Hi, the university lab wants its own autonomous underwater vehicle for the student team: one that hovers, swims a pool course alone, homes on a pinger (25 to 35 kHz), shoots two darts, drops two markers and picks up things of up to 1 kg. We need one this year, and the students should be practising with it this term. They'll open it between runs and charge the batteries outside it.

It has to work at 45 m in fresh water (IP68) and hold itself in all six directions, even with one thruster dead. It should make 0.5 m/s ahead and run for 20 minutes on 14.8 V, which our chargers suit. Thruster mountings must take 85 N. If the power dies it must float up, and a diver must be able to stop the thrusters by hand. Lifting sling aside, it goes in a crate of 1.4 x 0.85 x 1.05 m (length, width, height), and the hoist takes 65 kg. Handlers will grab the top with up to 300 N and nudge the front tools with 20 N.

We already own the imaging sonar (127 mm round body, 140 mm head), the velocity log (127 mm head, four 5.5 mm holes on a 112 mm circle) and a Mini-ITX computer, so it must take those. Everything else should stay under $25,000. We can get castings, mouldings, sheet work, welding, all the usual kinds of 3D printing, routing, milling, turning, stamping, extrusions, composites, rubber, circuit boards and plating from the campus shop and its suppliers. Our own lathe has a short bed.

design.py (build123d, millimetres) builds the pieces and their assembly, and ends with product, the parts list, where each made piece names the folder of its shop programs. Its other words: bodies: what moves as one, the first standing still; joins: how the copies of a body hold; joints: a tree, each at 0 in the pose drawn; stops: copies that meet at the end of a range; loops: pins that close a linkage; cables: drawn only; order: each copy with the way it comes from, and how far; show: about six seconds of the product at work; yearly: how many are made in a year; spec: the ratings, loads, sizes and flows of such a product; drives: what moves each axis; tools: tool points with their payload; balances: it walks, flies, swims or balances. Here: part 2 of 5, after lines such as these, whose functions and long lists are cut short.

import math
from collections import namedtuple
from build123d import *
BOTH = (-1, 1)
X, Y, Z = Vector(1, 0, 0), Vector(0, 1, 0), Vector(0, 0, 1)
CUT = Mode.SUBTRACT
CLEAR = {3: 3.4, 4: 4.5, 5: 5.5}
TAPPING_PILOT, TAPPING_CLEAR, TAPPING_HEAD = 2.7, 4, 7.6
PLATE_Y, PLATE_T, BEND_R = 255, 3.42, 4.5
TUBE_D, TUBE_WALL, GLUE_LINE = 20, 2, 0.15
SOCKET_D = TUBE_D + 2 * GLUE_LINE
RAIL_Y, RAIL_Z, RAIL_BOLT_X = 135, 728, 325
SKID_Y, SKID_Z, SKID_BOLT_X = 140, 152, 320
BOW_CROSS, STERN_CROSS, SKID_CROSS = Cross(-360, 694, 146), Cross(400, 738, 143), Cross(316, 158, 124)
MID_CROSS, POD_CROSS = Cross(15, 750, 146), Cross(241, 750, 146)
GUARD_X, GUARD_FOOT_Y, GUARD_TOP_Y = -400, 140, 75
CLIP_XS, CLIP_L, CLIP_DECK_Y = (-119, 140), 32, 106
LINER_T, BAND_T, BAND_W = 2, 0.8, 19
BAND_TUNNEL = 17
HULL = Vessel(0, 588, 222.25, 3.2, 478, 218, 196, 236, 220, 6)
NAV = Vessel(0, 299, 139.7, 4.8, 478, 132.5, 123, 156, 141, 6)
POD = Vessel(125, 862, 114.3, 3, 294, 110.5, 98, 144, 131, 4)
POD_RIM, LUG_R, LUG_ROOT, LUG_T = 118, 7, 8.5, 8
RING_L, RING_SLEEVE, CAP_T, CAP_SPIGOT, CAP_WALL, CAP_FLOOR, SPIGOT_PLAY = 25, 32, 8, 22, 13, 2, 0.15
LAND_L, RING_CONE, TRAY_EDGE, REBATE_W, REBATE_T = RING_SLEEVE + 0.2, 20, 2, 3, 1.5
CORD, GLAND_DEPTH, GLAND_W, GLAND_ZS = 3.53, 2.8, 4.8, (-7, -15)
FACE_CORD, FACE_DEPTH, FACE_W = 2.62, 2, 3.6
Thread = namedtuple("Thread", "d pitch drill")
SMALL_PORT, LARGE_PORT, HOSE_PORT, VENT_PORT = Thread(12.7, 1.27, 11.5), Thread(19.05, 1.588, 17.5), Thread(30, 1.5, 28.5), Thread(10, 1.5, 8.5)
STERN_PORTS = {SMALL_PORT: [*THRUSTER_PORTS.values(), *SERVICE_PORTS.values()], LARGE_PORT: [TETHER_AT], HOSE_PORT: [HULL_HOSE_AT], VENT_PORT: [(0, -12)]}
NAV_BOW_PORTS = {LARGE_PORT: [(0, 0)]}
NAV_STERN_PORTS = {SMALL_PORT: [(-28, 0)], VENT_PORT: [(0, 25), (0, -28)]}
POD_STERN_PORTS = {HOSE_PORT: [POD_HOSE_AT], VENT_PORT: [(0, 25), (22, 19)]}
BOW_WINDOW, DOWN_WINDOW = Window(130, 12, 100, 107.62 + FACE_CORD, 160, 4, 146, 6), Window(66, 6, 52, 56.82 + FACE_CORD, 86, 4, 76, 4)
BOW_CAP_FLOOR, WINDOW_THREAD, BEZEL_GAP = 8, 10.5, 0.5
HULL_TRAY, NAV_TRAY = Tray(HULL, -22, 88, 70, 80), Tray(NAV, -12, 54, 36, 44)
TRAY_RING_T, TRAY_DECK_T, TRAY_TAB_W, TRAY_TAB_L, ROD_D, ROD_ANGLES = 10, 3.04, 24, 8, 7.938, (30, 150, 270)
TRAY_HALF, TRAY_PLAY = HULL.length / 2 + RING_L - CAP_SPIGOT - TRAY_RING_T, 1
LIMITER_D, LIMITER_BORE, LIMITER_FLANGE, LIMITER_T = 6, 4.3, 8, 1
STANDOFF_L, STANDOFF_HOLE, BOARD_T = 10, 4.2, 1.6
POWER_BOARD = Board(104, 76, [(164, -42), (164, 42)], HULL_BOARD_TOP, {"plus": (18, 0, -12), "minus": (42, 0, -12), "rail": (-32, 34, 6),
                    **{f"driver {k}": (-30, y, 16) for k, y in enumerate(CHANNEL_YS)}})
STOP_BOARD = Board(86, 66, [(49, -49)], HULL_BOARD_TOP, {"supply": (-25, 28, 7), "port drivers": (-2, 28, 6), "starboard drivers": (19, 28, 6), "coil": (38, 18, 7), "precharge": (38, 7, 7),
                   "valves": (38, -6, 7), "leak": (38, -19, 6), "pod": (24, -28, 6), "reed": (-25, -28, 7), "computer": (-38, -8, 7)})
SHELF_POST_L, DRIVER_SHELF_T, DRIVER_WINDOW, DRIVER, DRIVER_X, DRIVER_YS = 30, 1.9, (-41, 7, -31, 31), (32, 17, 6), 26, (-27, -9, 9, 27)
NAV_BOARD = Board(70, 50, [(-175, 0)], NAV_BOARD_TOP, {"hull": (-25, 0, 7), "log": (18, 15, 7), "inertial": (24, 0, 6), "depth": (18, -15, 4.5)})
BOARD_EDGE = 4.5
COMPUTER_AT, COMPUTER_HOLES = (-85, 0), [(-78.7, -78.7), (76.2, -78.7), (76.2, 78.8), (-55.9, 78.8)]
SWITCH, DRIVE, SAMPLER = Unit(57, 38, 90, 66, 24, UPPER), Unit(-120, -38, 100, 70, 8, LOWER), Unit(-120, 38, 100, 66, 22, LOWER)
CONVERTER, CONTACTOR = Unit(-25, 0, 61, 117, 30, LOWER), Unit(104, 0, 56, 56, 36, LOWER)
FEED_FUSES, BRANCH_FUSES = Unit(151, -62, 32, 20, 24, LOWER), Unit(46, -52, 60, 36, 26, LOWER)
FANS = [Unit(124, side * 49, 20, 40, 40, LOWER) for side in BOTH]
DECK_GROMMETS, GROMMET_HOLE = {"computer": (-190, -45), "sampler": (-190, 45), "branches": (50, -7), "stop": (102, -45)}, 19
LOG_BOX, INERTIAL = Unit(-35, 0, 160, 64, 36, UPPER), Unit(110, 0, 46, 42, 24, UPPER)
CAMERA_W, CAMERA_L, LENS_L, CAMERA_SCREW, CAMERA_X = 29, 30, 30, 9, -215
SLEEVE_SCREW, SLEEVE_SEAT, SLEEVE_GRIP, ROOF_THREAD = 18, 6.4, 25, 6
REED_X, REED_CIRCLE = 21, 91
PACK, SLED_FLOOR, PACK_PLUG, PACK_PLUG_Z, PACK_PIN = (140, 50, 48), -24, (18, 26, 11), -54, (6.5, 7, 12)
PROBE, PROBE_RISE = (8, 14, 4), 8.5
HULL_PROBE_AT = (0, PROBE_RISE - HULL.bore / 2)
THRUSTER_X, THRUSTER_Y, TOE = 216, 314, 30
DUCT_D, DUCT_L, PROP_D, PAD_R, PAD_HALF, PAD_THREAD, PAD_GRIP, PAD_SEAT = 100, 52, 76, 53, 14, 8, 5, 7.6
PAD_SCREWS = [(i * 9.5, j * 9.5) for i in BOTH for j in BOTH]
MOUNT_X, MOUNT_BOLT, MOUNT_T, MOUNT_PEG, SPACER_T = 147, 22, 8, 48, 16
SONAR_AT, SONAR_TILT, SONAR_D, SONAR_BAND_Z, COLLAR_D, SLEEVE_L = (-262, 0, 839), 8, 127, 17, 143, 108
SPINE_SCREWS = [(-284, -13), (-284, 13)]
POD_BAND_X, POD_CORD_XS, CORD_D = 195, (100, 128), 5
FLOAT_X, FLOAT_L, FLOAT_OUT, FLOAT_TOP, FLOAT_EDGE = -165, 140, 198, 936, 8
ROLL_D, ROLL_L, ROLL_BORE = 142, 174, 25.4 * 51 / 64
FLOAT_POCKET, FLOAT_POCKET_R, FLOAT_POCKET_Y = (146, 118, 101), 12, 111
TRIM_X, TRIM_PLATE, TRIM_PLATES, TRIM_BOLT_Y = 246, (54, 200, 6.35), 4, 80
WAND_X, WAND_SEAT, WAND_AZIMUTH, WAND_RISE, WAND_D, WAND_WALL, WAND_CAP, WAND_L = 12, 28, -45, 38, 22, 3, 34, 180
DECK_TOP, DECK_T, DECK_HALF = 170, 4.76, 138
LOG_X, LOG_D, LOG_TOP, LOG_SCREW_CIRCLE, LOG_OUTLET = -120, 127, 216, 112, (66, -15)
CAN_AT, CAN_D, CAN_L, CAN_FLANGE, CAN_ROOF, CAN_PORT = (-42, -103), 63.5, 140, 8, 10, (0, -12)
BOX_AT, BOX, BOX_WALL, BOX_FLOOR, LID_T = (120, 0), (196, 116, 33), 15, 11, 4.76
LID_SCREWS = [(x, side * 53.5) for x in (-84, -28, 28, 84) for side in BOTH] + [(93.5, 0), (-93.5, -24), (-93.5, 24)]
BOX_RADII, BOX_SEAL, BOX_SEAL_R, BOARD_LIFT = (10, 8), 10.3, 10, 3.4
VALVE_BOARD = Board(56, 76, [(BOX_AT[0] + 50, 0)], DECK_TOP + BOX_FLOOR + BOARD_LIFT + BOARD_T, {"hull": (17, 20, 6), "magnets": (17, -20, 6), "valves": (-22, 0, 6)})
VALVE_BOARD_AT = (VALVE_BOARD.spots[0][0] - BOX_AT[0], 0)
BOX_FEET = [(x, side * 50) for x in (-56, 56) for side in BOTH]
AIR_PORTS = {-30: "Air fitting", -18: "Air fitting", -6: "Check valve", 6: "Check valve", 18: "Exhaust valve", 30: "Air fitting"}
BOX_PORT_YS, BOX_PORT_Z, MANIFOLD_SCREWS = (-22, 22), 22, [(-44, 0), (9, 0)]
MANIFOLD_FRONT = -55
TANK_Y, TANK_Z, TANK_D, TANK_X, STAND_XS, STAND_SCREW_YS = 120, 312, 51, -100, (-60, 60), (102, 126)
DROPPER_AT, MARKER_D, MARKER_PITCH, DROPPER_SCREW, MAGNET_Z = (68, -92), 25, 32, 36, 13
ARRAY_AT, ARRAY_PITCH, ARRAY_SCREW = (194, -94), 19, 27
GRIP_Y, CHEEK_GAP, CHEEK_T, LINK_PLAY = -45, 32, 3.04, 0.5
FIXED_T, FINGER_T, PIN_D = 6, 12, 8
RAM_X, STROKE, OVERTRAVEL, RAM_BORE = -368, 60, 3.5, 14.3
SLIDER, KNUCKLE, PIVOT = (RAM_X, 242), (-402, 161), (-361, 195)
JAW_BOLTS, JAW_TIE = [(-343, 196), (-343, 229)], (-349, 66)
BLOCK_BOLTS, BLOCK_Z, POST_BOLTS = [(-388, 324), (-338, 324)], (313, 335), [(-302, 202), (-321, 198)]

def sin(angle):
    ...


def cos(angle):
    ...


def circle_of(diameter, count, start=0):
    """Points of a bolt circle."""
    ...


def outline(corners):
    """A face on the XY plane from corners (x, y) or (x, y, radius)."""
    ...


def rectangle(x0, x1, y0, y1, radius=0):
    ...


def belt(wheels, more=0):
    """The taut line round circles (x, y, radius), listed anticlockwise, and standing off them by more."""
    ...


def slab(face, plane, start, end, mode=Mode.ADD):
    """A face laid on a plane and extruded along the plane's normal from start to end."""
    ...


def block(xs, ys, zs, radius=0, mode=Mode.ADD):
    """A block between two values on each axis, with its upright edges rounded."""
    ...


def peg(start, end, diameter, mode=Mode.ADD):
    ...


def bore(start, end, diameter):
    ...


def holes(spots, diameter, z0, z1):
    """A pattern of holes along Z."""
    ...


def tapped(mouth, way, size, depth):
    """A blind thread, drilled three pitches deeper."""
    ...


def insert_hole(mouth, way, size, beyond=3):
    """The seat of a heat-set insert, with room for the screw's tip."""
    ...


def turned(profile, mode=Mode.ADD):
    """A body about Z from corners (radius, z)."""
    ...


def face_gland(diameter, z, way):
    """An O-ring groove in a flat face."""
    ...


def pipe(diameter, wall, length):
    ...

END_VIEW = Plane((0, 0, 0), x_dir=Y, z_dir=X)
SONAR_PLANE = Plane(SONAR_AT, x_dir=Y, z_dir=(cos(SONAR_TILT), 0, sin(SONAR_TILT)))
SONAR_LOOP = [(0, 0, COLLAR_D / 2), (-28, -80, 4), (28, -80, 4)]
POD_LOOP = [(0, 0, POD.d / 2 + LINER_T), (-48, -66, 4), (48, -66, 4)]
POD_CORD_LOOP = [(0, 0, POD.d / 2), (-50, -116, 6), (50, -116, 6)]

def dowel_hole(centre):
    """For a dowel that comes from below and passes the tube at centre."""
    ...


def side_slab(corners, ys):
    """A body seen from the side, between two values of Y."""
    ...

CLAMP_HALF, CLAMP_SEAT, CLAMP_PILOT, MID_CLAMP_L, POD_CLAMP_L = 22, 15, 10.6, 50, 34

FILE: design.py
def propeller(hand):
    """Rotor and three blades of the bought unit."""
    blade = Pos(0, 0, -12) * outline([(18, -2.5), (PROP_D / 2 - 0.1, -1.5), (PROP_D / 2 - 0.1, 1.5), (18, 2.5)])
    with BuildPart() as part:
        turned([(5.05, -17.8), (19.5, -17.8), (21, -14), (21, 23.8), (5.05, 23.8)])
        with PolarLocations(0, 3):
            add(Solid.extrude_linear_with_rotation(blade, (0, 0, 0), (0, 0, 24), hand * 70))
    return part.part


def make_right_propeller():
    return propeller(1)


def make_left_propeller():
    return propeller(-1)


# A level thruster on its mount, whose X runs toward the vehicle's end and whose Z runs outboard
MOUNT_PLANE = Plane((THRUSTER_X - MOUNT_X, 0, THRUSTER_Y - PLATE_Y), x_dir=(-sin(TOE), 0, -cos(TOE)), z_dir=(-cos(TOE), 0, sin(TOE)))


def make_thruster_mount():
    """A wedge that toes a level thruster in."""
    with BuildPart() as part:
        with BuildSketch(Plane.XY.offset(MOUNT_T - 1)):
            add(rectangle(8, 55, -30, 30, 2))
        with BuildSketch(Plane.XY.offset(26)):
            add(rectangle(24, 55, -15, 15, 2))
        loft()
        block((-19, 56), (-35, 35), (0, MOUNT_T), 6)
        with Locations(MOUNT_PLANE):
            block((0, PAD_R), (-50, 50), (-60, 60), mode=CUT)
            for spot in PAD_SCREWS:
                bore((PAD_R, *spot), (PAD_R + 25, *spot), CLEAR[3])
                bore((PAD_R + PAD_GRIP, *spot), (PAD_R + 25, *spot), PAD_SEAT)
        peg((MOUNT_PEG, 0, 0), (MOUNT_PEG, 0, -3), 6)
        holes([(0, -MOUNT_BOLT), (0, MOUNT_BOLT)], CLEAR[5], 0, 30)
    return part.part


def make_thruster_spacer():
    """Holds an upright thruster inside the plate, on the level thruster's two bolts."""
    with BuildPart() as part:
        block((-18, 18), (-31, 31), (0, SPACER_T), 6)
        for side in BOTH:
            insert_hole((0, side * MOUNT_BOLT, 0), Z, 5, 4.5)
        holes(PAD_SCREWS, CLEAR[3], 0, SPACER_T)
        holes(PAD_SCREWS, PAD_SEAT, 0, SPACER_T - PAD_GRIP)
    return part.part


# ---------------------------------------------------------------- Pressure vessels; Z runs outward from the face on which a cap seats

def vessel_tube(vessel):
    with BuildPart() as part:
        add(pipe(vessel.d, vessel.wall, vessel.length))
        holes([(0, 0)], vessel.land, 0, LAND_L)
        holes([(0, 0)], vessel.land, vessel.length - LAND_L, vessel.length)
    return part.part


def make_hull_tube():
    return vessel_tube(HULL)


def make_nav_tube():
    return vessel_tube(NAV)


def make_pod_tube():
    return vessel_tube(POD)


def ring_profile(vessel):
    """Outside from the seat face to the sleeve's end, then back through the cone and the bore, which has a 20 degree lead-in for the O-rings."""
    sleeve, inner, outer, far = vessel.land / 2 - GLUE_LINE, vessel.bore / 2, vessel.flange / 2, -RING_L - RING_SLEEVE
    mouth, rim = vessel.d / 2 - vessel.wall, POD_RIM / 2
    back = [(outer, -LUG_T), (rim, -LUG_T), (rim, 1.5 - RING_L), (rim - 1.5, -RING_L)] if vessel is POD else [(outer, 3 - RING_L), (outer - 3, -RING_L)]
    return [(inner + 0.9, 0), (outer - 0.5, 0), (outer, -0.5), *back, (sleeve, -RING_L), (sleeve, far + 1), (sleeve - 0.4, far),
            (mouth, far), (inner, far + (mouth - inner) * cos(RING_CONE) / sin(RING_CONE)), (inner, -2.5)]


CAP_THREAD = 14


def cap_screws(vessel):
    return circle_of(vessel.screw_circle, vessel.screws, 180 / vessel.screws + 90)


def jack_screws(vessel):
    return circle_of(vessel.screw_circle, 2, 90)


def pod_lugs():
    with BuildSketch() as sketch:
        Circle(POD_RIM / 2)
        with Locations(*cap_screws(POD), *jack_screws(POD)):
            Circle(LUG_R)
        fillet([vertex for vertex in sketch.vertices() if abs(Vector(vertex).length - POD_RIM / 2) < 0.01 and abs(vertex.Y) > 1], LUG_ROOT)
    return sketch.face()


def cut_lugs(z0, z1):
    slab(Face(Wire.make_circle(POD.flange), [pod_lugs().outer_wire()]), Plane.XY, z0, z1, CUT)


def end_ring(vessel):
    with BuildPart() as part:
        turned(ring_profile(vessel))
        if vessel is POD:
            cut_lugs(-LUG_T, 0)
            holes(cap_screws(vessel), CLEAR[5], -LUG_T, 0)
        else:
            for x, y in cap_screws(vessel):
                tapped((x, y, 0), -Z, 5, CAP_THREAD)
    return part.part


def make_hull_ring():
    return end_ring(HULL)


def make_nav_ring():
    return end_ring(NAV)


def make_pod_ring():
    return end_ring(POD)


def cap_profile(vessel, tray, window):
    """The cap opposite a tray has a shorter spigot, so that it seats before it meets the tray."""
    spigot, outer, pocket = (vessel.bore - SPIGOT_PLAY) / 2, vessel.flange / 2, vessel.bore / 2 - CAP_WALL
    end, (floor, sight) = -CAP_SPIGOT if tray else TRAY_PLAY - CAP_SPIGOT, (BOW_CAP_FLOOR, window.sight) if window else (CAP_FLOOR, 0)
    return [(sight / 2, CAP_T), (outer - 1.5, CAP_T), (outer, CAP_T - 1.5), (outer, REBATE_T), (outer - REBATE_W, REBATE_T), (outer - REBATE_W, 0),
            (spigot, 0), (spigot, end + 2), (spigot - 0.7, end), (pocket, end), (pocket, -floor), (sight / 2, -floor)]


def gland_root(vessel):
    return vessel.bore - 2 * GLAND_DEPTH


TRAY_THREAD = 10


def tray_screws(vessel):
    return circle_of(vessel.bore - 16, 2)


def end_cap(vessel, ports=None, tray=False, window=None):
    """A spigot cap with two O-ring glands; it may carry ports, a tray or a window."""
    with BuildPart() as part:
        turned(cap_profile(vessel, tray, window))
        for z in GLAND_ZS:
            turned([(gland_root(vessel) / 2, z - GLAND_W / 2), (vessel.bore, z - GLAND_W / 2), (vessel.bore, z + GLAND_W / 2), (gland_root(vessel) / 2, z + GLAND_W / 2)], CUT)
        if vessel is POD:
            cut_lugs(0, CAP_T)
        holes(cap_screws(vessel), CLEAR[5], 0, CAP_T)
        holes(jack_screws(vessel), 5, 0, CAP_T)
        for thread, spots in (ports or {}).items():
            holes(spots, thread.d, -CAP_FLOOR, CAP_T)
        for x, y in tray_screws(vessel) if tray else []:
            tapped((x, y, -CAP_SPIGOT), Z, 4, TRAY_THREAD + 2)
        if window:
            face_gland(window.seal, CAP_T, -1)
            for x, y in bezel_screws(window):
                tapped((x, y, CAP_T), -Z, 4, WINDOW_THREAD)
    return part.part


def make_hull_stern_cap():
    return end_cap(HULL, STERN_PORTS, tray=True)


def make_hull_bow_cap():
    return end_cap(HULL, window=BOW_WINDOW)


def make_nav_bow_cap():
    return end_cap(NAV, NAV_BOW_PORTS)


def make_nav_stern_cap():
    return end_cap(NAV, NAV_STERN_PORTS, tray=True)


def make_pod_stern_cap():
    return end_cap(POD, POD_STERN_PORTS, tray=True)


def make_pod_bow_cap():
    return end_cap(POD)


def pane(window):
    with BuildPart() as part:
        with BuildSketch():
            Circle(window.d / 2)
        extrude(amount=window.t)
    return part.part


def make_bow_window():
    return pane(BOW_WINDOW)


def make_down_window():
    return pane(DOWN_WINDOW)


def bezel_profile(window):
    top, outer, seat = window.t + window.lip, window.ring / 2, window.d / 2 + 0.4
    return [(window.sight / 2 + 1, top), (outer - 1, top), (outer, top - 1), (outer, BEZEL_GAP), (seat, BEZEL_GAP), (seat, window.t), (window.sight / 2, window.t), (window.sight / 2, top - 1)]


def bezel_screws(window):
    return circle_of(window.screw_circle, window.screws, 45 if window.screws == 4 else 0)


def bezel(window):
    """Presses a window on its O-ring; it stands clear of the housing, so that a thin pane seats too."""
    with BuildPart() as part:
        turned(bezel_profile(window))
        holes(bezel_screws(window), CLEAR[4], 0, window.t + window.lip)
    return part.part


def make_bow_bezel():
    return bezel(BOW_WINDOW)


def make_down_bezel():
    return bezel(DOWN_WINDOW)


CAN_PROFILE = [(0, CAN_L), (CAN_D / 2 - 2, CAN_L), (CAN_D / 2, CAN_L - 2), (CAN_D / 2, CAN_FLANGE), (DOWN_WINDOW.ring / 2, CAN_FLANGE), (DOWN_WINDOW.ring / 2, 0),
               (DOWN_WINDOW.sight / 2, 0), (DOWN_WINDOW.sight / 2, CAN_L - CAN_ROOF), (0, CAN_L - CAN_ROOF)]
SLEEVE_SCREWS, DOWN_CAMERA_Z = [(side * SLEEVE_SCREW, 0) for side in BOTH], CAMERA_L / 2 + LENS_L + 1
SLEEVE_FOOT = DOWN_CAMERA_Z + CAN_ROOF - CAN_L


def make_camera_can():
    with BuildPart() as part:
        turned(CAN_PROFILE)
        face_gland(DOWN_WINDOW.seal, 0, 1)
        holes(bezel_screws(DOWN_WINDOW), 4, 0, CAN_FLANGE)
        holes([CAN_PORT], SMALL_PORT.d, CAN_L - CAN_ROOF, CAN_L)
        for x, y in SLEEVE_SCREWS:
            tapped((x, y, CAN_L - CAN_ROOF), Z, 3, ROOF_THREAD)
    return part.part


LOG_SADDLE_H, LOG_THREAD, SADDLE_SEAT_D = 38, 13, NAV.d + 0.2


def make_log_saddle():
    """Bonded under the navigation vessel; the velocity log's sealed head is screwed to its flat face."""
    with BuildPart() as part:
        Cylinder(LOG_D / 2, LOG_SADDLE_H, align=(Align.CENTER, Align.CENTER, Align.MIN))
        bore((-LOG_D, 0, NAV.z - LOG_TOP), (LOG_D, 0, NAV.z - LOG_TOP), SADDLE_SEAT_D)
        for x, y in circle_of(LOG_SCREW_CIRCLE, 4, 45):
            tapped((x, y, 0), Z, 5, LOG_THREAD)
    return part.part


BEAM_PLANES = [Plane((32 * cos(a), 32 * sin(a), -36), z_dir=(sin(30) * cos(a), sin(30) * sin(a), -cos(30))) for a in (0, 90, 180, 270)]


def make_velocity_log():
    """The bought head, with four beams at 30 degrees; its potted cable leaves toward the stern."""
    with BuildPart() as part:
        turned([(0, 0), (LOG_D / 2, 0), (LOG_D / 2, -8), (48, -8), (48, -22), (20, -42), (0, -44)])
        for beam in BEAM_PLANES:
            peg(beam.origin, beam.origin - beam.z_dir * 18, 43)
        peg((40, 0, LOG_OUTLET[1]), (LOG_OUTLET[0], 0, LOG_OUTLET[1]), 12)
        holes(circle_of(LOG_SCREW_CIRCLE, 4, 45), CLEAR[5], -8, 0)
        for beam in BEAM_PLANES:
            bore(beam.origin, beam.origin + beam.z_dir * 10, 39)
    return part.part


def make_log_transducer():
    with BuildPart() as part:
        turned([(0, 0), (19, 0), (19, 3, 2), (0, 3)])
    return part.part


# ---------------------------------------------------------------- Trays, boards and electronics

def tray_radius(vessel):
    return vessel.bore / 2 - 0.4


def tray_tabs(tray):
    return [side * (tray.opening - 20) for side in BOTH]


def rod_spots(tray):
    return [(tray.rod_circle * cos(a), tray.rod_circle * sin(a)) for a in ROD_ANGLES]


def tray_ring(tray, pilots=()):
    """Slides in the vessel's bore; the deck's tabs lie in the bar across it."""
    middle = tray.top - TRAY_DECK_T / 2
    with BuildPart() as part:
        with BuildSketch():
            Circle(tray_radius(tray.vessel))
            with BuildSketch(mode=CUT) as windows:
                Circle(tray.opening)
                with Locations((0, middle)):
                    Rectangle(2 * tray.opening + 2, 14, mode=CUT)
                fillet(windows.vertices(), 5)
            with Locations(*[(x, middle) for x in tray_tabs(tray)]):
                SlotOverall(TRAY_TAB_W + 4, 3.4, mode=CUT)
        extrude(amount=TRAY_RING_T)
        fillet([edge for face in part.faces().filter_by(Plane.XY) for edge in face.outer_wire().edges()], TRAY_EDGE)
        holes(rod_spots(tray) + tray_screws(tray.vessel), LIMITER_D, 0, TRAY_RING_T)
        for spot in pilots:
            holes([spot], TAPPING_PILOT, 0, TRAY_RING_T)
    return part.part


def make_hull_tray_ring():
    return tray_ring(HULL_TRAY, [HULL_PROBE_AT])


def make_nav_tray_ring():
    return tray_ring(NAV_TRAY)


def make_tie_rod():
    with BuildPart() as part:
        peg((0, 0, 0), (0, 0, 2 * TRAY_HALF), ROD_D)
        tapped((0, 0, 0), Z, 4, TRAY_THREAD + 2)
        tapped((0, 0, 2 * TRAY_HALF), -Z, 4, TRAY_THREAD + 2)
    return part.part


def board_holes(board, spot=(0, 0)):
    return [(spot[0] + i * (board.length / 2 - BOARD_EDGE), spot[1] + j * (board.width / 2 - BOARD_EDGE)) for i in BOTH for j in BOTH]


def unit_screws(unit, placed=True):
    """Two screws hold a bought unit, on its longer middle line."""
    reach = max(unit.length, unit.width) / 2 - 8
    return [(unit.x * placed + k * reach * (unit.length >= unit.width), unit.y * placed + k * reach * (unit.length < unit.width)) for k in BOTH]


HULL_STANDOFFS = [(COMPUTER_AT[0] + x, COMPUTER_AT[1] + y) for x, y in COMPUTER_HOLES] + [hole for board in (POWER_BOARD, STOP_BOARD) for spot in board.spots for hole in board_holes(board, spot)]
NAV_STANDOFFS = board_holes(NAV_BOARD, NAV_BOARD.spots[0])
CAMERA_SCREWS = [(CAMERA_X - CAMERA_SCREW, 0), (CAMERA_X + CAMERA_SCREW, 0)]


def tray_deck(tray, standoffs, screws, cable_ways, grommets=()):
    with BuildPart() as part:
        with BuildSketch():
            Rectangle(2 * TRAY_HALF, 2 * tray.half)
            with Locations(*[(0, y) for y in tray_tabs(tray)]):
                RectangleRounded(2 * (TRAY_HALF + TRAY_TAB_L), TRAY_TAB_W, 2)
            for x, y, length, width in cable_ways:
                with Locations((x, y)):
                    RectangleRounded(length, width, 5, mode=CUT)
            for spot in grommets:
                with Locations(spot):
                    Circle(GROMMET_HOLE / 2, mode=CUT)
        extrude(amount=-TRAY_DECK_T)
        holes(standoffs, STANDOFF_HOLE, -TRAY_DECK_T, 0)
        holes(screws, CLEAR[3], -TRAY_DECK_T, 0)
    return part.part


HULL_UNITS = {"Network switch": [SWITCH], "Solid-state drive": [DRIVE], "Hydrophone sampler": [SAMPLER], "Converter": [CONVERTER], "Contactor": [CONTACTOR],
              "Feed fuse holder": [FEED_FUSES], "Fuse block": [BRANCH_FUSES], "Fan": FANS}
NAV_UNITS = {"Log electronics": [LOG_BOX], "Inertial unit": [INERTIAL]}


def deck_screws(units):
    return [spot for copies in units.values() for unit in copies for spot in unit_screws(unit)]


def make_hull_deck():
    plus, minus = (POWER_BOARD.sockets[pole][0] for pole in ("plus", "minus"))
    windows = [(x + (plus + minus) / 2, y, minus - plus + 26, 28) for x, y in POWER_BOARD.spots]
    return tray_deck(HULL_TRAY, HULL_STANDOFFS, CAMERA_SCREWS + deck_screws(HULL_UNITS), windows, DECK_GROMMETS.values())


def make_nav_deck():
    return tray_deck(NAV_TRAY, NAV_STANDOFFS, deck_screws(NAV_UNITS), [(66, 0, 24, 70), (182, 0, 70, 70)])


def make_driver_shelf():
    with BuildPart() as part:
        with BuildSketch():
            RectangleRounded(POWER_BOARD.length, POWER_BOARD.width, 4)
            add(rectangle(*DRIVER_WINDOW, 5), mode=CUT)
        extrude(amount=DRIVER_SHELF_T)
        holes(board_holes(POWER_BOARD), CLEAR[3], 0, DRIVER_SHELF_T)
    return part.part


POST_STUD, POST_THREAD = 6, 8


def make_shelf_post():
    with BuildPart() as part:
        hexagon(5.5, 0, SHELF_POST_L)
        peg((0, 0, 0), (0, 0, -POST_STUD), 3)
        holes([(0, 0)], 3, SHELF_POST_L - POST_THREAD, SHELF_POST_L)
    return part.part


def make_speed_controller():
    """Bought in its sleeve; supply and signal enter at the bow, three phases leave at the stern."""
    length, width, height = DRIVER
    with BuildPart() as part:
        slab(rectangle(-width / 2, width / 2, 0, height, 1.5), END_VIEW, -length / 2, length / 2)
    return part.part


def make_leak_probe():
    height, width, thickness = PROBE
    with BuildPart() as part:
        block((-width / 2, width / 2), (-height / 2, height / 2), (0, thickness), 2)
        holes([(0, 0)], TAPPING_CLEAR, 0, thickness)
    return part.part


def bare_board(board):
    with BuildPart() as part:
        with BuildSketch():
            Rectangle(board.length, board.width)
            with Locations(*board_holes(board)):
                Circle(1.6, mode=CUT)
        extrude(amount=BOARD_T)
    return part.part


def make_power_board():
    return bare_board(POWER_BOARD)


def make_stop_board():
    return bare_board(STOP_BOARD)


def make_nav_board():
    return bare_board(NAV_BOARD)


def make_valve_board():
    return bare_board(VALVE_BOARD)


def make_computer():
    """A Mini-ITX board with its heat sink, fan, memory and sockets."""
    with BuildPart() as part:
        block((-85, 85), (-85, 85), (0, BOARD_T))
        block((-35, 45), (-40, 40), (BOARD_T, 8))
        for k in range(9):
            block((-35, 45), (-40 + 9.75 * k, -38 + 9.75 * k), (8, 28))
        block((-35, 45), (-40, 40), (28, 43), 6)
        turned([(14, 30), (33, 30), (33, 43), (14, 43)], CUT)
        block((-84, -60), (-66, 62), (BOARD_T, 30))
        block((56, 61), (-66, 66), (BOARD_T, 31))
        block((65, 70), (-66, 66), (BOARD_T, 31))
        block((-20, 32), (-76, -66), (BOARD_T, 14))
        holes(COMPUTER_HOLES, 4, 0, BOARD_T)
    return part.part


FUSE_BASE, FUSE_PITCH = 15, 10


def make_unit(unit):
    """A bought box with two tapped holes in its base."""
    with BuildPart() as part:
        block((-unit.length / 2, unit.length / 2), (-unit.width / 2, unit.width / 2), (0, unit.height), 3)
        if unit == CONVERTER:
            for k in range(-4, 5):
                block((6 * k - 1.5, 6 * k + 1.5), (-unit.width, unit.width), (14, unit.height), mode=CUT)
        elif unit == CONTACTOR:
            for side in BOTH:
                peg((0, side * 14, 24), (unit.length / 2 + 10, side * 14, 24), 8)
        elif unit in (FEED_FUSES, BRANCH_FUSES):
            ways = 6 if unit == BRANCH_FUSES else 2
            block((-unit.length, unit.length), (-unit.width, unit.width), (FUSE_BASE, unit.height), mode=CUT)
            with GridLocations(FUSE_PITCH, 0, ways, 1):
                block((-2, 2), (-5.5, 5.5), (FUSE_BASE, unit.height), 0.5)
        elif unit in FANS:
            bore((-unit.length, 0, unit.height / 2 + 2), (unit.length, 0, unit.height / 2 + 2), 30)
            peg((-8, 0, unit.height / 2 + 2), (8, 0, unit.height / 2 + 2), 14)
            block((6, 8), (-17, 17), (unit.height / 2, unit.height / 2 + 4))
        elif unit == SWITCH:
            for k in range(-2, 3):
                block((16 * k - 6, 16 * k + 6), (-unit.width / 2, 10 - unit.width / 2), (7, 18), mode=CUT)
        holes(unit_screws(unit, False), 3, 0, 6)
    return part.part


def make_camera():
    """Looks along Z; two tapped holes in its -Y side."""
    with BuildPart() as part:
        block((-CAMERA_W / 2, CAMERA_W / 2), (-CAMERA_W / 2, CAMERA_W / 2), (-CAMERA_L / 2, CAMERA_L / 2), 2)
        turned([(0, CAMERA_L / 2), (11, CAMERA_L / 2), (11, 22), (13.5, 22), (13.5, CAMERA_L / 2 + LENS_L), (11, CAMERA_L / 2 + LENS_L), (0, CAMERA_L / 2 + LENS_L - 2)])
        for z in (-CAMERA_SCREW, CAMERA_SCREW):
            bore((0, -CAMERA_W / 2, z), (0, 7 - CAMERA_W / 2, z), 3)
    return part.part


RISER_H = -HULL_TRAY.top - CAMERA_W / 2


def make_camera_riser():
    with BuildPart() as part:
        block((-15, 15), (-14, 14), (0, RISER_H), 3)
        holes([(-CAMERA_SCREW, 0), (CAMERA_SCREW, 0)], CLEAR[3], 0, RISER_H)
    return part.part


def make_camera_sleeve():
    """Centres the down camera in its can. It stands on the can's roof, on legs that leave room for the camera's plug and a slack lead."""
    with BuildPart() as part:
        Cylinder(DOWN_WINDOW.sight / 2 - 0.3, CAMERA_L)
        for x, y in SLEEVE_SCREWS:
            peg((x, y, 0), (x, y, SLEEVE_FOOT), 10)
        holes(SLEEVE_SCREWS, CLEAR[3], SLEEVE_FOOT, CAMERA_L)
        holes(SLEEVE_SCREWS, SLEEVE_SEAT, SLEEVE_FOOT + SLEEVE_GRIP, CAMERA_L)
        block((-SLEEVE_SCREW, SLEEVE_SCREW), (-SLEEVE_SEAT / 2, SLEEVE_SEAT / 2), (-CAMERA_L, CAMERA_L), mode=CUT)
        block((-CAMERA_W / 2 - 0.3, CAMERA_W / 2 + 0.3), (-CAMERA_W / 2, CAMERA_W / 2 + 0.6), (-CAMERA_L, CAMERA_L), 1, CUT)
        for z in (-CAMERA_SCREW, CAMERA_SCREW):
            bore((0, 0, z), (0, -CAN_D, z), CLEAR[3])
            bore((0, -CAMERA_W / 2 - 5, z), (0, -CAN_D, z), 6.4)
    return part.part


def make_reed_clip():
    """Holds the stop switch on a tie rod, close under the wand's tip."""
    reach = REED_CIRCLE - HULL_TRAY.rod_circle
    with BuildPart() as part:
        extrude(Face(belt([(0, 0, 7), (reach, 0, 5.5)])), 8, both=True)
        holes([(0, 0)], ROD_D + 0.3, -8, 8)
        holes([(reach, 0)], 6.3, -8, 8)
    return part.part


def make_reed_switch():
    with BuildPart() as part:
        Cylinder(3, 26)
    return part.part


SLED_L = POD.length + 2 * (RING_L - CAP_SPIGOT) - 0.5
PACK_ZS = [-SLED_L / 2 + k * (PACK[0] / 2 + 1) for k in BOTH]
SLED_DISC, FUSE_Z, FUSE_SEAT, FUSE_SCREW, FUSE_FLANGE = 6, -SLED_L / 2, PACK[1] / 2 + 9, 24, 2.5
PACK_LOOP = [(k * (PACK[1] / 2 - 3), SLED_FLOOR + PACK[2] - 3, 3) for k in (1, -1)] + [(k * (PACK[1] / 2 + 1), SLED_FLOOR - 3, 3) for k in (-1, 1)]

def make_pack_sled():
    """Hangs on the pod's stern cap and carries the two packs end to end, with a fuse for each on its sides. Its discs are chamfered to ride up the rings' cones."""
    rim = tray_radius(POD)
    with BuildPart() as part:
        for z in (0, SLED_DISC - SLED_L):
            turned([(0, z), (rim - 1.5, z), (rim, z - 1.5), (rim, z - SLED_DISC + 1.5), (rim - 1.5, z - SLED_DISC), (0, z - SLED_DISC)])
            block((-22, 22), (SLED_FLOOR + 2, 38), (z, z - SLED_DISC), 6, CUT)
        slab(rectangle(-PACK[1] / 2 - 4, PACK[1] / 2 + 4, SLED_FLOOR - 6, SLED_FLOOR, 2.9), Plane.XY, -SLED_L, 0)
        for side in BOTH:
            for z0, z1 in ((-56, 0), (-206, -94), (-SLED_L, -244)):
                block((side * (PACK[1] / 2 + 0.5), side * (PACK[1] / 2 + 3.5)), (SLED_FLOOR - 2, SLED_FLOOR + 22), (z0, z1))
            block((side * (PACK[1] / 2 + 0.5), side * FUSE_SEAT), (-9, 9), (FUSE_Z - 32, FUSE_Z + 32))
            for way in BOTH:
                bore((side * FUSE_SEAT, 0, FUSE_Z + way * FUSE_SCREW), (side * PACK[1] / 2, 0, FUSE_Z + way * FUSE_SCREW), TAPPING_PILOT)
        holes(tray_screws(POD), LIMITER_D, -SLED_DISC, 0)
        holes(tray_screws(POD), 9, -SLED_L, SLED_DISC - SLED_L)
    return part.part


def make_pack():
    """A hard-case pack, with two sockets in its top."""
    diameter, half, depth = PACK_PIN
    with BuildPart() as part:
        extrude(rectangle(-PACK[1] / 2, PACK[1] / 2, 0, PACK[2], 3), PACK[0] / 2, both=True)
        for side in BOTH:
            bore((side * half, PACK[2], PACK_PLUG_Z), (side * half, PACK[2] - depth - 1, PACK_PLUG_Z), diameter)
    return part.part


def make_pack_plug():
    (length, width, height), (diameter, half, depth) = PACK_PLUG, PACK_PIN
    with BuildPart() as part:
        block((-length / 2, length / 2), (-width / 2, width / 2), (0, height), 3)
        for side in BOTH:
            peg((0, side * half, 0), (0, side * half, -depth), diameter)
    return part.part


def strap(loop, width, thickness):
    with BuildPart() as part:
        extrude(Face(belt(loop, thickness)), width / 2, both=True)
        extrude(Face(belt(loop)), width, both=True, mode=CUT)
    return part.part


def make_pack_strap():
    return strap(PACK_LOOP, 20, 1.5)


def make_fuse():
    """A bolt-down fuse in its holder."""
    with BuildPart() as part:
        block((-30, 30), (-9, 9), (0, FUSE_FLANGE), 4)
        block((-17, 17), (-9, 9), (FUSE_FLANGE, 12), 2)
        holes([(-FUSE_SCREW, 0), (FUSE_SCREW, 0)], TAPPING_CLEAR, 0, FUSE_FLANGE)
    return part.part


# ---------------------------------------------------------------- Connectors and fittings; Z = 0 is the face that they seal on

def hexagon(across_flats, z0, z1, mode=Mode.ADD):
    slab(outline(circle_of(across_flats / cos(30), 6)), Plane.XY, z0, z1, mode)


STUD_L, CONNECTOR_L, LARGE_CONNECTOR_L, HOSE_TAIL_L, CUFF_L, AIR_FITTING_L, CHECK_VALVE_L = 13, 52, 66, 40, 92, 16, 26


def make_connector():
    """A wet-mate bulkhead with its keyed plug and sleeve."""
    with BuildPart() as part:
        turned([(0, -STUD_L), (SMALL_PORT.d / 2, -STUD_L), (SMALL_PORT.d / 2, 0), (8, 0), (8, 9), (10, 9), (10, 34, 2), (7, 36), (5, CONNECTOR_L), (0, CONNECTOR_L)])
        hexagon(17, 0, 7)
    return part.part


def make_large_connector():
    with BuildPart() as part:
        turned([(0, -STUD_L), (LARGE_PORT.d / 2, -STUD_L), (LARGE_PORT.d / 2, 0), (11, 0), (11, 50), (6, LARGE_CONNECTOR_L), (0, LARGE_CONNECTOR_L)])
        hexagon(24, 0, 5)
    return part.part


def make_locking_sleeve():
    with BuildPart() as part:
        turned([(11, 5), (17, 5), (19, 9), (19, 34, 20), (16, 50, 2), (11, 50)])
        with Locations((0, 0, 26)):
            with PolarLocations(20, 10):
                Cylinder(2.2, 34, mode=CUT)
    return part.part


def make_vent_plug():
    with BuildPart() as part:
        turned([(0, -STUD_L), (VENT_PORT.d / 2, -STUD_L), (VENT_PORT.d / 2, 0), (7, 0), (7, 15, 1.5), (0, 15)])
        hexagon(16, 0, 6)
    return part.part


def make_depth_sensor():
    with BuildPart() as part:
        turned([(2, 3), (2, 9), (7, 9), (7, 0), (VENT_PORT.d / 2, 0), (VENT_PORT.d / 2, -STUD_L - 8), (0, -STUD_L - 8), (0, 3)])
        hexagon(16, 0, 3)
    return part.part


def make_main_switch():
    """The bought through-hull switch, with its knob."""
    with BuildPart() as part:
        turned([(0, -STUD_L - 4), (4, -STUD_L - 4), (4, -STUD_L), (VENT_PORT.d / 2, -STUD_L), (VENT_PORT.d / 2, 0), (7, 0), (7, 12), (9, 12, 1), (9, 26, 2), (0, 26)])
        hexagon(16, 0, 6)
    return part.part


def make_relief_valve():
    """Bought: it lets gas out and no water in, and its cap is pulled to level the pressure before a housing is opened."""
    with BuildPart() as part:
        turned([(2.5, -STUD_L), (VENT_PORT.d / 2, -STUD_L), (VENT_PORT.d / 2, 0), (7, 0), (7, 12), (5, 12), (5, 15), (7.5, 15), (7.5, 19, 1.5), (0, 19), (0, 4), (2.5, 4)])
        hexagon(16, 0, 6)
    return part.part


COUPLING, COUPLING_ZS = Thread(34, 2, 32), (10, 28)


def make_power_socket():
    """A bought bulkhead with potted contacts: a cut hose floods neither vessel."""
    with BuildPart() as part:
        turned([(0, -STUD_L), (HOSE_PORT.d / 2, -STUD_L), (HOSE_PORT.d / 2, 0), (COUPLING.d / 2, 0), (COUPLING.d / 2, COUPLING_ZS[1]), (0, COUPLING_ZS[1])])
        hexagon(38, 0, COUPLING_ZS[0] - 2)
    return part.part


def make_power_plug():
    """Its keyed plug, with a screwed locking ring; the ribbed tail reaches through the cuff, and a bead lies behind the clip."""
    ribs = [(radius, HOSE_TAIL_L + z) for start in (12, 28, 44, 60) for radius, z in ((16.2, start), (16.9, start), (16.2, start + 8))]
    end = HOSE_TAIL_L + CUFF_L
    with BuildPart() as part:
        turned([(0, COUPLING_ZS[1]), (COUPLING.d / 2, COUPLING_ZS[1]), (COUPLING.d / 2, COUPLING_ZS[0]), (21, COUPLING_ZS[0], 1), (21, HOSE_TAIL_L, 1), (16.2, HOSE_TAIL_L), *ribs,
                (16.2, end - 5), (16.9, end - 4), (16.9, end - 2), (15.5, end), (13.5, end), (13.5, HOSE_TAIL_L), (0, HOSE_TAIL_L)])
    return part.part


def make_hose_cuff():
    """The moulded end of the power hose, stretched over its plug's tail."""
    with BuildPart() as part:
        turned([(16, 0), (24, 0, 2), (24, 60, 20), (21, 76), (21, CUFF_L), (16, CUFF_L)])
        for z in (16, 40):
            turned([(23.3, z), (25, z - 0.8), (25, z + 0.8)], CUT)
    return part.part


def make_hose_clip():
    with BuildPart() as part:
        turned([(21, 0), (22, 0), (22, 10), (21, 10)])
        block((-5, 5), (21.5, 28), (1, 9), 1)
    return part.part


def air_fitting(length):
    """M5, with a cap nut that clamps 4 mm tube on a nipple, so that it seals against pressure from either side."""
    with BuildPart() as part:
        turned([(0, -5), (2.5, -5), (2.5, 0), (3.8, 0), (3.8, length), (0, length)])
        hexagon(8, 0, 4)
        hexagon(8, length - 7, length - 1)
        holes([(0, 0)], 2, -5, length)
        holes([(0, 0)], 4, length - 10, length)
    return part.part


def make_air_fitting():
    return air_fitting(AIR_FITTING_L)


def make_check_valve():
    return air_fitting(CHECK_VALVE_L)


def make_exhaust_valve():
    with BuildPart() as part:
        turned([(1, -5), (2.5, -5), (2.5, 0), (4, 0), (4, 14, 1), (0, 14), (0, 10), (1, 10)])
        hexagon(8, 0, 4)
        bore((-5, 0, 9), (5, 0, 9), 2.5)
    return part.part


def make_o_ring(inner, cord):
    with BuildPart() as part:
        Torus((inner + cord) / 2, cord / 2)
    return part.part


# ---------------------------------------------------------------- Sonar, battery pod mounts, floats and stop wand

SONAR_REAR = 114


def make_sonar():
    """The bought imaging sonar; Z runs aft from the rear of its head."""
    with BuildPart() as part:
        turned([(0, -124), (53, -124, 14), (68, -78, 110), (70, 0, 2), (SONAR_D / 2, 0), (SONAR_D / 2, SONAR_REAR, 4), (0, SONAR_REAR)])
        for side in BOTH:
            slab(rectangle(-38, 38, -125, -44, 6), Plane((0, 0, 0), x_dir=Y, z_dir=X), side * 58, side * 80, CUT)
        peg((0, -25, SONAR_REAR), (0, -25, SONAR_REAR + 26), 20)
        peg((0, -25, SONAR_REAR + 16), (34, -25, SONAR_REAR + 16), 14)
    return part.part


COLLAR_PROFILE = [(SONAR_D / 2 + 0.6, 0), (COLLAR_D / 2, 0), (COLLAR_D / 2, 34), (77, 74, 60), (77, SLEEVE_L, 3), (SONAR_D / 2, SLEEVE_L), (SONAR_D / 2, 0.6)]
COLLAR_LUG = (-80, 62)


def make_sonar_collar():
    """A slit sleeve, which a screw draws shut on the sonar."""
    with BuildPart() as part:
        turned(COLLAR_PROFILE)
        turned([(SONAR_D / 2 - 1, 40), (68, 44), (73, 78), (73, 92), (SONAR_D / 2 - 1, 98)], CUT)
        block((-9, 9), (-72, COLLAR_LUG[0] - 6), (COLLAR_LUG[1] - 8, COLLAR_LUG[1] + 8), 2)
        bore((-10, *COLLAR_LUG), (10, *COLLAR_LUG), CLEAR[4])
        block((-1, 1), (0, -90), (0, 130), mode=CUT)
    return part.part


SPINE_BASE, SPINE_TOP, SPINE_HALF = 728, 746, 24


def make_sonar_bracket():
    """Stands on the bow cross tube and carries the front of the spine."""
    with BuildPart() as part:
        with Locations((-BOW_CROSS.x, 0, -BOW_CROSS.z)):
            side_slab([(-376, 678, 14), (-344, 678, 14), (-340, 716, 6), (-252, 716, 3), (-252, 742, 3), (-362, 754, 5), (-376, 748, 4)], (-42, 42))
            block((-296, -250), (-SPINE_HALF - 12.3, SPINE_HALF + 12.3), (SPINE_BASE, 770), mode=CUT)
            block((-368, -304), (-34, 34), (724, 770), 6, CUT)
            bore((BOW_CROSS.x, -50, BOW_CROSS.z), (BOW_CROSS.x, 50, BOW_CROSS.z), SOCKET_D)
            dowel_hole((BOW_CROSS.x, 0, BOW_CROSS.z))
            for x, y in SPINE_SCREWS:
                insert_hole((x, y, SPINE_BASE), -Z, 5, 4)
    return part.part


def make_sonar_spine():
    """Runs from the bracket to the middle cross tube, with two saddles for the collar."""
    with BuildPart() as part:
        with Locations((-MID_CROSS.x, 0, -MID_CROSS.z)):
            side_slab([(-294, SPINE_BASE), (31, SPINE_BASE, 12), (31, 766, 15), (-1, 766, 15), (-8, SPINE_TOP, 6), (-270, SPINE_TOP, 2), (-274, SPINE_BASE + 9), (-294, SPINE_BASE + 9)], (-SPINE_HALF, SPINE_HALF))
            with Locations(SONAR_PLANE):
                slab(outline([(-22, -100), (22, -100), (36, -84, 4), (36, -58), (-36, -58), (-36, -84, 4)]), Plane.XY, 2, 32)
                slab(outline([(-20, -112), (20, -112), (30, -66), (-30, -66)]), Plane.XY, 84, 104)
                holes([(0, 0)], COLLAR_D, 0, 40)
                holes([(0, 0)], 154, 80, SLEEVE_L)
                with Locations((0, 0, SONAR_BAND_Z)):
                    add(strap(SONAR_LOOP, BAND_W + 2, BAND_TUNNEL), mode=CUT)
            block((-120, -20), (-14, 14), (SPINE_BASE + 5, 760), 6, CUT)
            bore((MID_CROSS.x, -50, MID_CROSS.z), (MID_CROSS.x, 50, MID_CROSS.z), SOCKET_D)
            holes(SPINE_SCREWS, CLEAR[5], SPINE_BASE, SPINE_TOP)
    return part.part


def make_pod_cradle():
    """An open trough on two cross tubes; X = 0 is the pod's middle, Z = 0 its axis."""
    floor, tube_z = POD_CORD_LOOP[1][1] - POD_CORD_LOOP[1][2], MID_CROSS.z - POD.z
    band_seat = POD_LOOP[1][1] - POD_LOOP[1][2]
    section = [(-56, floor, 6), (56, floor, 6), (56, -30), (-56, -30)]
    with BuildPart() as part:
        with Locations((-POD.x, 0, 0)):
            slab(outline(section), END_VIEW, 40, POD_CROSS.x + 17)
            for side in BOTH:
                side_slab([(-1, tube_z - 16, 15), (44, floor), (44, -70), (-1, tube_z + 16, 15)], (side * (SPINE_HALF + 1), side * 48))
            side_slab([(POD_CROSS.x - 16, tube_z - 16, 15), (POD_CROSS.x + 16, tube_z - 16, 15), (POD_CROSS.x + 16, tube_z), (POD_CROSS.x - 16, tube_z)], (-48, 48))
            bore((0, 0, 0), (300, 0, 0), POD.d)
            for x0, x1 in ((48, 90), (96, 172)):
                block((x0, x1), (-51, 51), (floor + 4, 0), 5, CUT)
            with Locations(Plane((POD_BAND_X, 0, 0), x_dir=Y, z_dir=X)):
                add(strap(POD_LOOP, BAND_W + 2, BAND_TUNNEL), mode=CUT)
                block((-70, 70), (band_seat - BAND_TUNNEL, band_seat), (-BAND_W / 2 - 1, BAND_W / 2 + 1), mode=CUT)
                block((-70, 70), (-36, 0), (-16, 16), mode=CUT)
                for side in BOTH:
                    block((side * 52, side * 70), (-72, 0), (-BAND_W / 2 - 1, BAND_W / 2 + 1), mode=CUT)
            block((178, 220), (-51, 51), (floor - 1, -80), 5, CUT)
            for cross in (MID_CROSS, POD_CROSS):
                bore((cross.x, -60, tube_z), (cross.x, 60, tube_z), SOCKET_D)
            holes([(69, 0), (150, 0)], 16, floor, 0)
    return part.part


def ball_cord(loop, *tail):
    """A loop of shock cord closed by a ball, which lies at the last point of its tail."""
    path = belt(loop, CORD_D / 2)
    with BuildPart() as part:
        with BuildSketch(Plane(path @ 0, z_dir=path % 0)):
            Circle(CORD_D / 2)
        sweep(path=path)
        for start, end in zip(tail, tail[1:]):
            peg(start, end, CORD_D - 1)
        with Locations(tail[-1]):
            Sphere(11)
    return part.part


def make_low_pod_cord():
    return ball_cord(POD_CORD_LOOP, (-68, -61, 0))


def make_high_pod_cord():
    return ball_cord(POD_CORD_LOOP, (-68, -28, 0))


# The section of a side float, (distance from the centre line, z): it stands on the rail and leans on the guard rail
FLOAT_IN, FLOAT_BASE = GUARD_TOP_Y + TUBE_D / 2, RAIL_Z + TUBE_D / 2
FLOAT_SECTION = [(FLOAT_IN, FLOAT_BASE, 12), (156, FLOAT_BASE, 12), (FLOAT_OUT, 772, 12), (FLOAT_OUT, FLOAT_TOP, 12), (FLOAT_IN, FLOAT_TOP, 9)]


def make_side_float():
    """Rigid closed-cell foam, black, with a plain milled surface"""
    with BuildPart() as part:
        extrude(Pos(-FLOAT_IN, -FLOAT_BASE) * outline(FLOAT_SECTION), FLOAT_L)
        fillet(part.faces().filter_by(Plane.XY).edges(), FLOAT_EDGE)
        height, length, depth = FLOAT_POCKET
        slab(Pos(FLOAT_POCKET_Y, FLOAT_L / 2) * rectangle(-height / 2, height / 2, -length / 2, length / 2, FLOAT_POCKET_R), END_VIEW, 0, depth, CUT)
    return part.part


FLOAT_LOOP = [(y - FLOAT_IN, z - FLOAT_BASE, r) for y, z, r in [(RAIL_Y, RAIL_Z, TUBE_D / 2), (FLOAT_OUT - 12, 777.8, 12), (FLOAT_OUT - 12, FLOAT_TOP - 12, 12),
                                                                 (GUARD_TOP_Y, 926, TUBE_D / 2), (FLOAT_IN + 12, FLOAT_BASE + 12, 12)]]
LASHING = 18


def make_float_cord():
    """Round float, rail and guard rail."""
    out, front = FLOAT_OUT - FLOAT_IN + CORD_D / 2, LASHING + CORD_D / 2
    return ball_cord(FLOAT_LOOP, (out, 122, 0), (out, 122, front + 1), (out - 62, 122, front + 9))


def make_float_tie():
    return strap(FLOAT_LOOP, 4.8, 1.3)


ROLL_PROFILE = [(ROLL_BORE / 2, 0), (ROLL_D / 2, 0, 14), (ROLL_D / 2, ROLL_L, 14), (ROLL_BORE / 2, ROLL_L)]


def make_stern_float():
    with BuildPart() as part:
        turned(ROLL_PROFILE)
    return part.part


def make_wand_tube():
    return pipe(WAND_D, WAND_WALL, WAND_L)


WAND_SPIGOT, MAGNET_SEAT, MAGNET_L = WAND_D / 2 - WAND_WALL - GLUE_LINE, -7, 10


def make_wand_tip():
    """Holds two magnets, potted in epoxy; the origin is the centre of its round end."""
    with BuildPart() as part:
        turned([(0, -WAND_D / 2), (WAND_D / 2, -WAND_D / 2, WAND_D / 2), (WAND_D / 2, WAND_CAP), (WAND_SPIGOT, WAND_CAP), (WAND_SPIGOT, WAND_CAP + 14), (6.15, WAND_CAP + 14), (6.15, MAGNET_SEAT), (0, MAGNET_SEAT)])
    return part.part


def make_wand_grip():
    with BuildPart() as part:
        turned([(WAND_D / 2 + GLUE_LINE, 0), (WAND_D / 2 + 2, 0, 1), (WAND_D / 2 + 2, 20), (WAND_D / 2 + GLUE_LINE, 20)])
    return part.part


def make_wand_knob():
    with BuildPart() as part:
        hexagon(25, 0, 14)
        chamfer(part.faces().sort_by(Axis.Z)[-1].edges(), 2)
        peg((0, 0, 0), (0, 0, -14), 2 * WAND_SPIGOT)
        holes([(0, 0)], 5, -14, 14)
    return part.part


def make_magnet():
    with BuildPart() as part:
        Cylinder(6, MAGNET_L, align=(Align.CENTER, Align.CENTER, Align.MIN))
    return part.part


# ---------------------------------------------------------------- Belly deck, air supply, dropper and hydrophones

def around(spot, offsets):
    return [(spot[0] + x, spot[1] + y) for x, y in offsets]


MARKER_SPOTS, DROPPER_SCREWS = [(k * MARKER_PITCH / 2, 0) for k in BOTH], [(k * DROPPER_SCREW, 0) for k in BOTH]
ARRAY_SPOTS, ARRAY_SCREWS = [(i * ARRAY_PITCH / 2, j * ARRAY_PITCH / 2) for i in BOTH for j in BOTH], [(0, k * ARRAY_SCREW) for k in BOTH]
CLIP_SCREWS = [(x, side * CLIP_DECK_Y) for x in CLIP_XS for side in BOTH]
STAND_SCREWS = [(x, y) for x in STAND_XS for y in STAND_SCREW_YS]
TRIM_BOLTS = [(0, side * TRIM_BOLT_Y) for side in BOTH]


def make_belly_deck():
    """Open round the velocity log's beams; its tongue at the stern takes the trim plates."""
    tongue = TRIM_X + TRIM_PLATE[0] / 2
    with BuildPart() as part:
        with BuildSketch():
            half = [(CLIP_XS[0] - 16, -DECK_HALF, 8), (218, -DECK_HALF, 8), (TRIM_X, -TRIM_PLATE[1] / 2, 8), (tongue, -TRIM_PLATE[1] / 2, 6)]
            add(outline([*half, *[(x, -y, radius) for x, y, radius in reversed(half)]]))
            with Locations((LOG_X - 30, 0)):
                SlotCenterToCenter(60, LOG_D + 12, mode=CUT)
            with Locations(*[(x, side * SKID_Y) for x in CLIP_XS for side in BOTH]):
                RectangleRounded(CLIP_L + 4, 2 * CLAMP_HALF + 4, 3, mode=CUT)
            with Locations(BOX_AT):
                RectangleRounded(150, 76, 12, mode=CUT)
            with Locations(ARRAY_AT):
                RectangleRounded(38, 38, 8, mode=CUT)
            with Locations((0, 95)):
                RectangleRounded(44, 50, 10, mode=CUT)
        extrude(amount=-DECK_T)
        holes([CAN_AT], DOWN_WINDOW.sight + 4, -DECK_T, 0)
        holes(around(DROPPER_AT, MARKER_SPOTS), MARKER_D + 2, -DECK_T, 0)
        holes(CLIP_SCREWS + around(CAN_AT, bezel_screws(DOWN_WINDOW)) + around(BOX_AT, BOX_FEET), CLEAR[4], -DECK_T, 0)
        holes(STAND_SCREWS + around(DROPPER_AT, DROPPER_SCREWS) + around(ARRAY_AT, ARRAY_SCREWS), TAPPING_CLEAR, -DECK_T, 0)
        holes(around((TRIM_X, 0), TRIM_BOLTS), CLEAR[5], -DECK_T, 0)
    return part.part


def make_trim_plate():
    length, width, thickness = TRIM_PLATE
    with BuildPart() as part:
        with BuildSketch():
            RectangleRounded(length, width, 6)
        extrude(amount=thickness)
        holes(TRIM_BOLTS, 6.6, 0, thickness)
    return part.part


def box_face(inset=0, radius=BOX_RADII[0]):
    return rectangle(inset - BOX[0] / 2, BOX[0] / 2 - inset, inset - BOX[1] / 2, BOX[1] / 2 - inset, radius)


def seal_face(more=0):
    """What the middle of the lid's gland encloses, grown by more."""
    return box_face(BOX_SEAL - more, BOX_SEAL_R + more)


BOX_THREAD, FLOOR_THREAD = 10, 6.5
FLOOR_SCREWS = MANIFOLD_SCREWS + board_holes(VALVE_BOARD, VALVE_BOARD_AT)


def make_valve_box():
    with BuildPart() as part:
        extrude(box_face(), BOX[2])
        slab(box_face(BOX_WALL, BOX_RADII[1]), Plane.XY, BOX_FLOOR, BOX[2], CUT)
        slab(Face(seal_face(FACE_W / 2).outer_wire(), [seal_face(-FACE_W / 2).outer_wire()]), Plane.XY, BOX[2] - FACE_DEPTH, BOX[2], CUT)
        bore((0, BOX[1] / 2, BOX_PORT_Z), (0, BOX[1] / 2 - BOX_WALL, BOX_PORT_Z), VENT_PORT.d)
        for x, y in LID_SCREWS:
            tapped((x, y, BOX[2]), -Z, 4, BOX_THREAD)
        for x, y in BOX_FEET:
            tapped((x, y, 0), Z, 4, BOX_THREAD + 1)
        for x, y in FLOOR_SCREWS:
            tapped((x, y, BOX_FLOOR), -Z, 3, FLOOR_THREAD)
        for y in AIR_PORTS:
            bore((-BOX[0] / 2, y, BOX_PORT_Z), (BOX_WALL - BOX[0] / 2, y, BOX_PORT_Z), 5)
        for y in BOX_PORT_YS:
            bore((BOX[0] / 2, y, BOX_PORT_Z), (BOX[0] / 2 - BOX_WALL, y, BOX_PORT_Z), SMALL_PORT.d)
    return part.part


def make_valve_lid():
    with BuildPart() as part:
        extrude(box_face(-1, BOX_RADII[0] + 1), LID_T)
        holes(LID_SCREWS, CLEAR[4], 0, LID_T)
    return part.part


def make_lid_o_ring():
    """As it lies in its gland."""
    path = seal_face().outer_wire()
    with BuildPart() as part:
        with BuildSketch(Plane(path @ 0, z_dir=path % 0)):
            Circle(FACE_CORD / 2)
        sweep(path=path)
    return part.part


def make_valve_manifold():
    """Six bought three-way valves on one block, two of them spare; its ports face the bow, and its common exhaust is piped like the others.
    A back-pressure check under each valve keeps the gripper's spent air out of the barrels, where it would be trapped and drive the darts out as the vehicle rises."""
    with BuildPart() as part:
        block((MANIFOLD_FRONT, 15), (-38, 38), (0, 5), 2)
        block((MANIFOLD_FRONT, -33), (-38, 38), (0, 18), 2)
        for k in range(6):
            block((-35, 3), (-35 + 12 * k, -25 + 12 * k), (5, 17))
        holes(MANIFOLD_SCREWS, CLEAR[3], 0, 18)
        holes(MANIFOLD_SCREWS, 6.5, 5, 18)
    return part.part


def make_board_spacer():
    return pipe(6, 1.4, BOARD_LIFT)


TANK_L = 262


def make_air_tank():
    """The bought bottle with its regulator and gauge; Z runs from its base to the outlet."""
    with BuildPart() as part:
        turned([(0, 0), (TANK_D / 2, 0, 8), (TANK_D / 2, 196, 30), (12, 214), (14, 214), (14, TANK_L - 12), (5, TANK_L - 12), (5, TANK_L), (0, TANK_L)])
        peg((0, 0, 234), (0, 26, 234), 22)
    return part.part


STAND_EAR = TANK_Z - DECK_TOP + TANK_D / 2 + 9


def make_tank_stand():
    """A slit collar on a leg; Z = 0 is the deck."""
    height = TANK_Z - DECK_TOP
    with BuildPart() as part:
        slab(outline([(-24, 0), (12, 0), (12, 16, 6), (9, height - 20), (-9, height - 20), (-12, 22, 10), (-24, 16, 4)]), END_VIEW, -9, 9)
        peg((-9, 0, height), (9, 0, height), TANK_D + 11)
        slab(rectangle(-9, 9, height, STAND_EAR + 7, 3), END_VIEW, -9, 9)
        bore((-10, 0, height), (10, 0, height), TANK_D)
        block((-10, 10), (-1, 1), (height, STAND_EAR + 10), mode=CUT)
        bore((0, -10, STAND_EAR), (0, 10, STAND_EAR), CLEAR[4])
        for side in BOTH:
            bore((0, side * 9, STAND_EAR), (0, side * 30, STAND_EAR), 9)
        holes([(0, y - TANK_Y) for y in STAND_SCREW_YS], TAPPING_PILOT, 0, 12)
    return part.part


def make_dropper():
    """Two bores guide the markers under their magnets."""
    with BuildPart() as part:
        block((-42, 42), (-18, 18), (0, MAGNET_Z + 15), 10)
        holes(MARKER_SPOTS, MARKER_D + 0.8, 0, MAGNET_Z)
        holes(MARKER_SPOTS, 20.3, 0, MAGNET_Z + 15)
        holes(DROPPER_SCREWS, TAPPING_PILOT, 0, 12)
    return part.part


def make_release_magnet():
    return pipe(20, 9, 15)


def make_marker():
    with BuildPart() as part:
        Sphere(MARKER_D / 2)
    return part.part


def make_array_block():
    """Sets four hydrophones half a wavelength apart."""
    with BuildPart() as part:
        block((-22, 22), (-33, 33), (0, 15), 8)
        holes(ARRAY_SPOTS, 12.3, 0, 15)
        holes(ARRAY_SCREWS, TAPPING_PILOT, 0, 12)
    return part.part


def make_hydrophone():
    with BuildPart() as part:
        turned([(0, -22), (6, -22, 6), (6, 15), (7.5, 15), (7.5, 18), (3, 24), (0, 24)])
    return part.part


# ---------------------------------------------------------------- Gripper; its plates are drawn in (x, z) about the finger's pivot

def grip_spots(spots):
    return [(p[0] - PIVOT[0], p[1] - PIVOT[1], *p[2:]) for p in spots]


def make_cheek():
    shape = [(-397, 337, 4), (-397, 276, 4), (-388, 268, 4), (-388, 214, 20), (-378, 182, 5), (-333, 182, 3), (-330, 188, 3), (-291, 190, 11), (-291, 213, 11), (-333, 213, 3),
             (-333, 240, 5), (-340, 248, 5), (-340, 302, 14), (-322, 304, 4), (-322, 332, 4)]
    with BuildPart() as part:
        with BuildSketch():
            add(outline(grip_spots(shape)))
            with Locations(*grip_spots([(RAM_X, SLIDER[1] + (STROKE - OVERTRAVEL) / 2)])):
                SlotCenterToCenter(STROKE + OVERTRAVEL + 2, PIN_D + 0.5, rotation=90, mode=CUT)
        extrude(amount=CHEEK_T)
        holes(grip_spots([PIVOT, *JAW_BOLTS, *BLOCK_BOLTS, *POST_BOLTS]), CLEAR[4], 0, CHEEK_T)
    return part.part


FIXED_SHAPE = [(-352, 237, 5), (-352, 186), (-349, 88, 7), (-362, 84, 7), (-392, 122, 3), (-400, 123, 2), (-396, 112, 10), (-364, 70, 30), (-369, 38, 40), (-402, 4, 2), (-398, 0, 1.5),
               (-343, 44, 20), (-334, 100, 60), (-334, 237, 5)]
FINGER_SHAPE = [(-361, 208, 8), (-394, 174, 10), (-413, 168, 8), (-410, 146, 8), (-428, 118, 30), (-437, 86, 8), (-449, 80, 4), (-446, 64, 10), (-430, 36, 40), (-421, 2, 2), (-412, 2, 2),
                (-418, 40, 60), (-420, 74, 30), (-397, 96, 3), (-408, 108, 3), (-417, 102, 3.2), (-416, 116, 10), (-349, 194, 8)]
PIVOT_BORE = PIN_D + 0.1
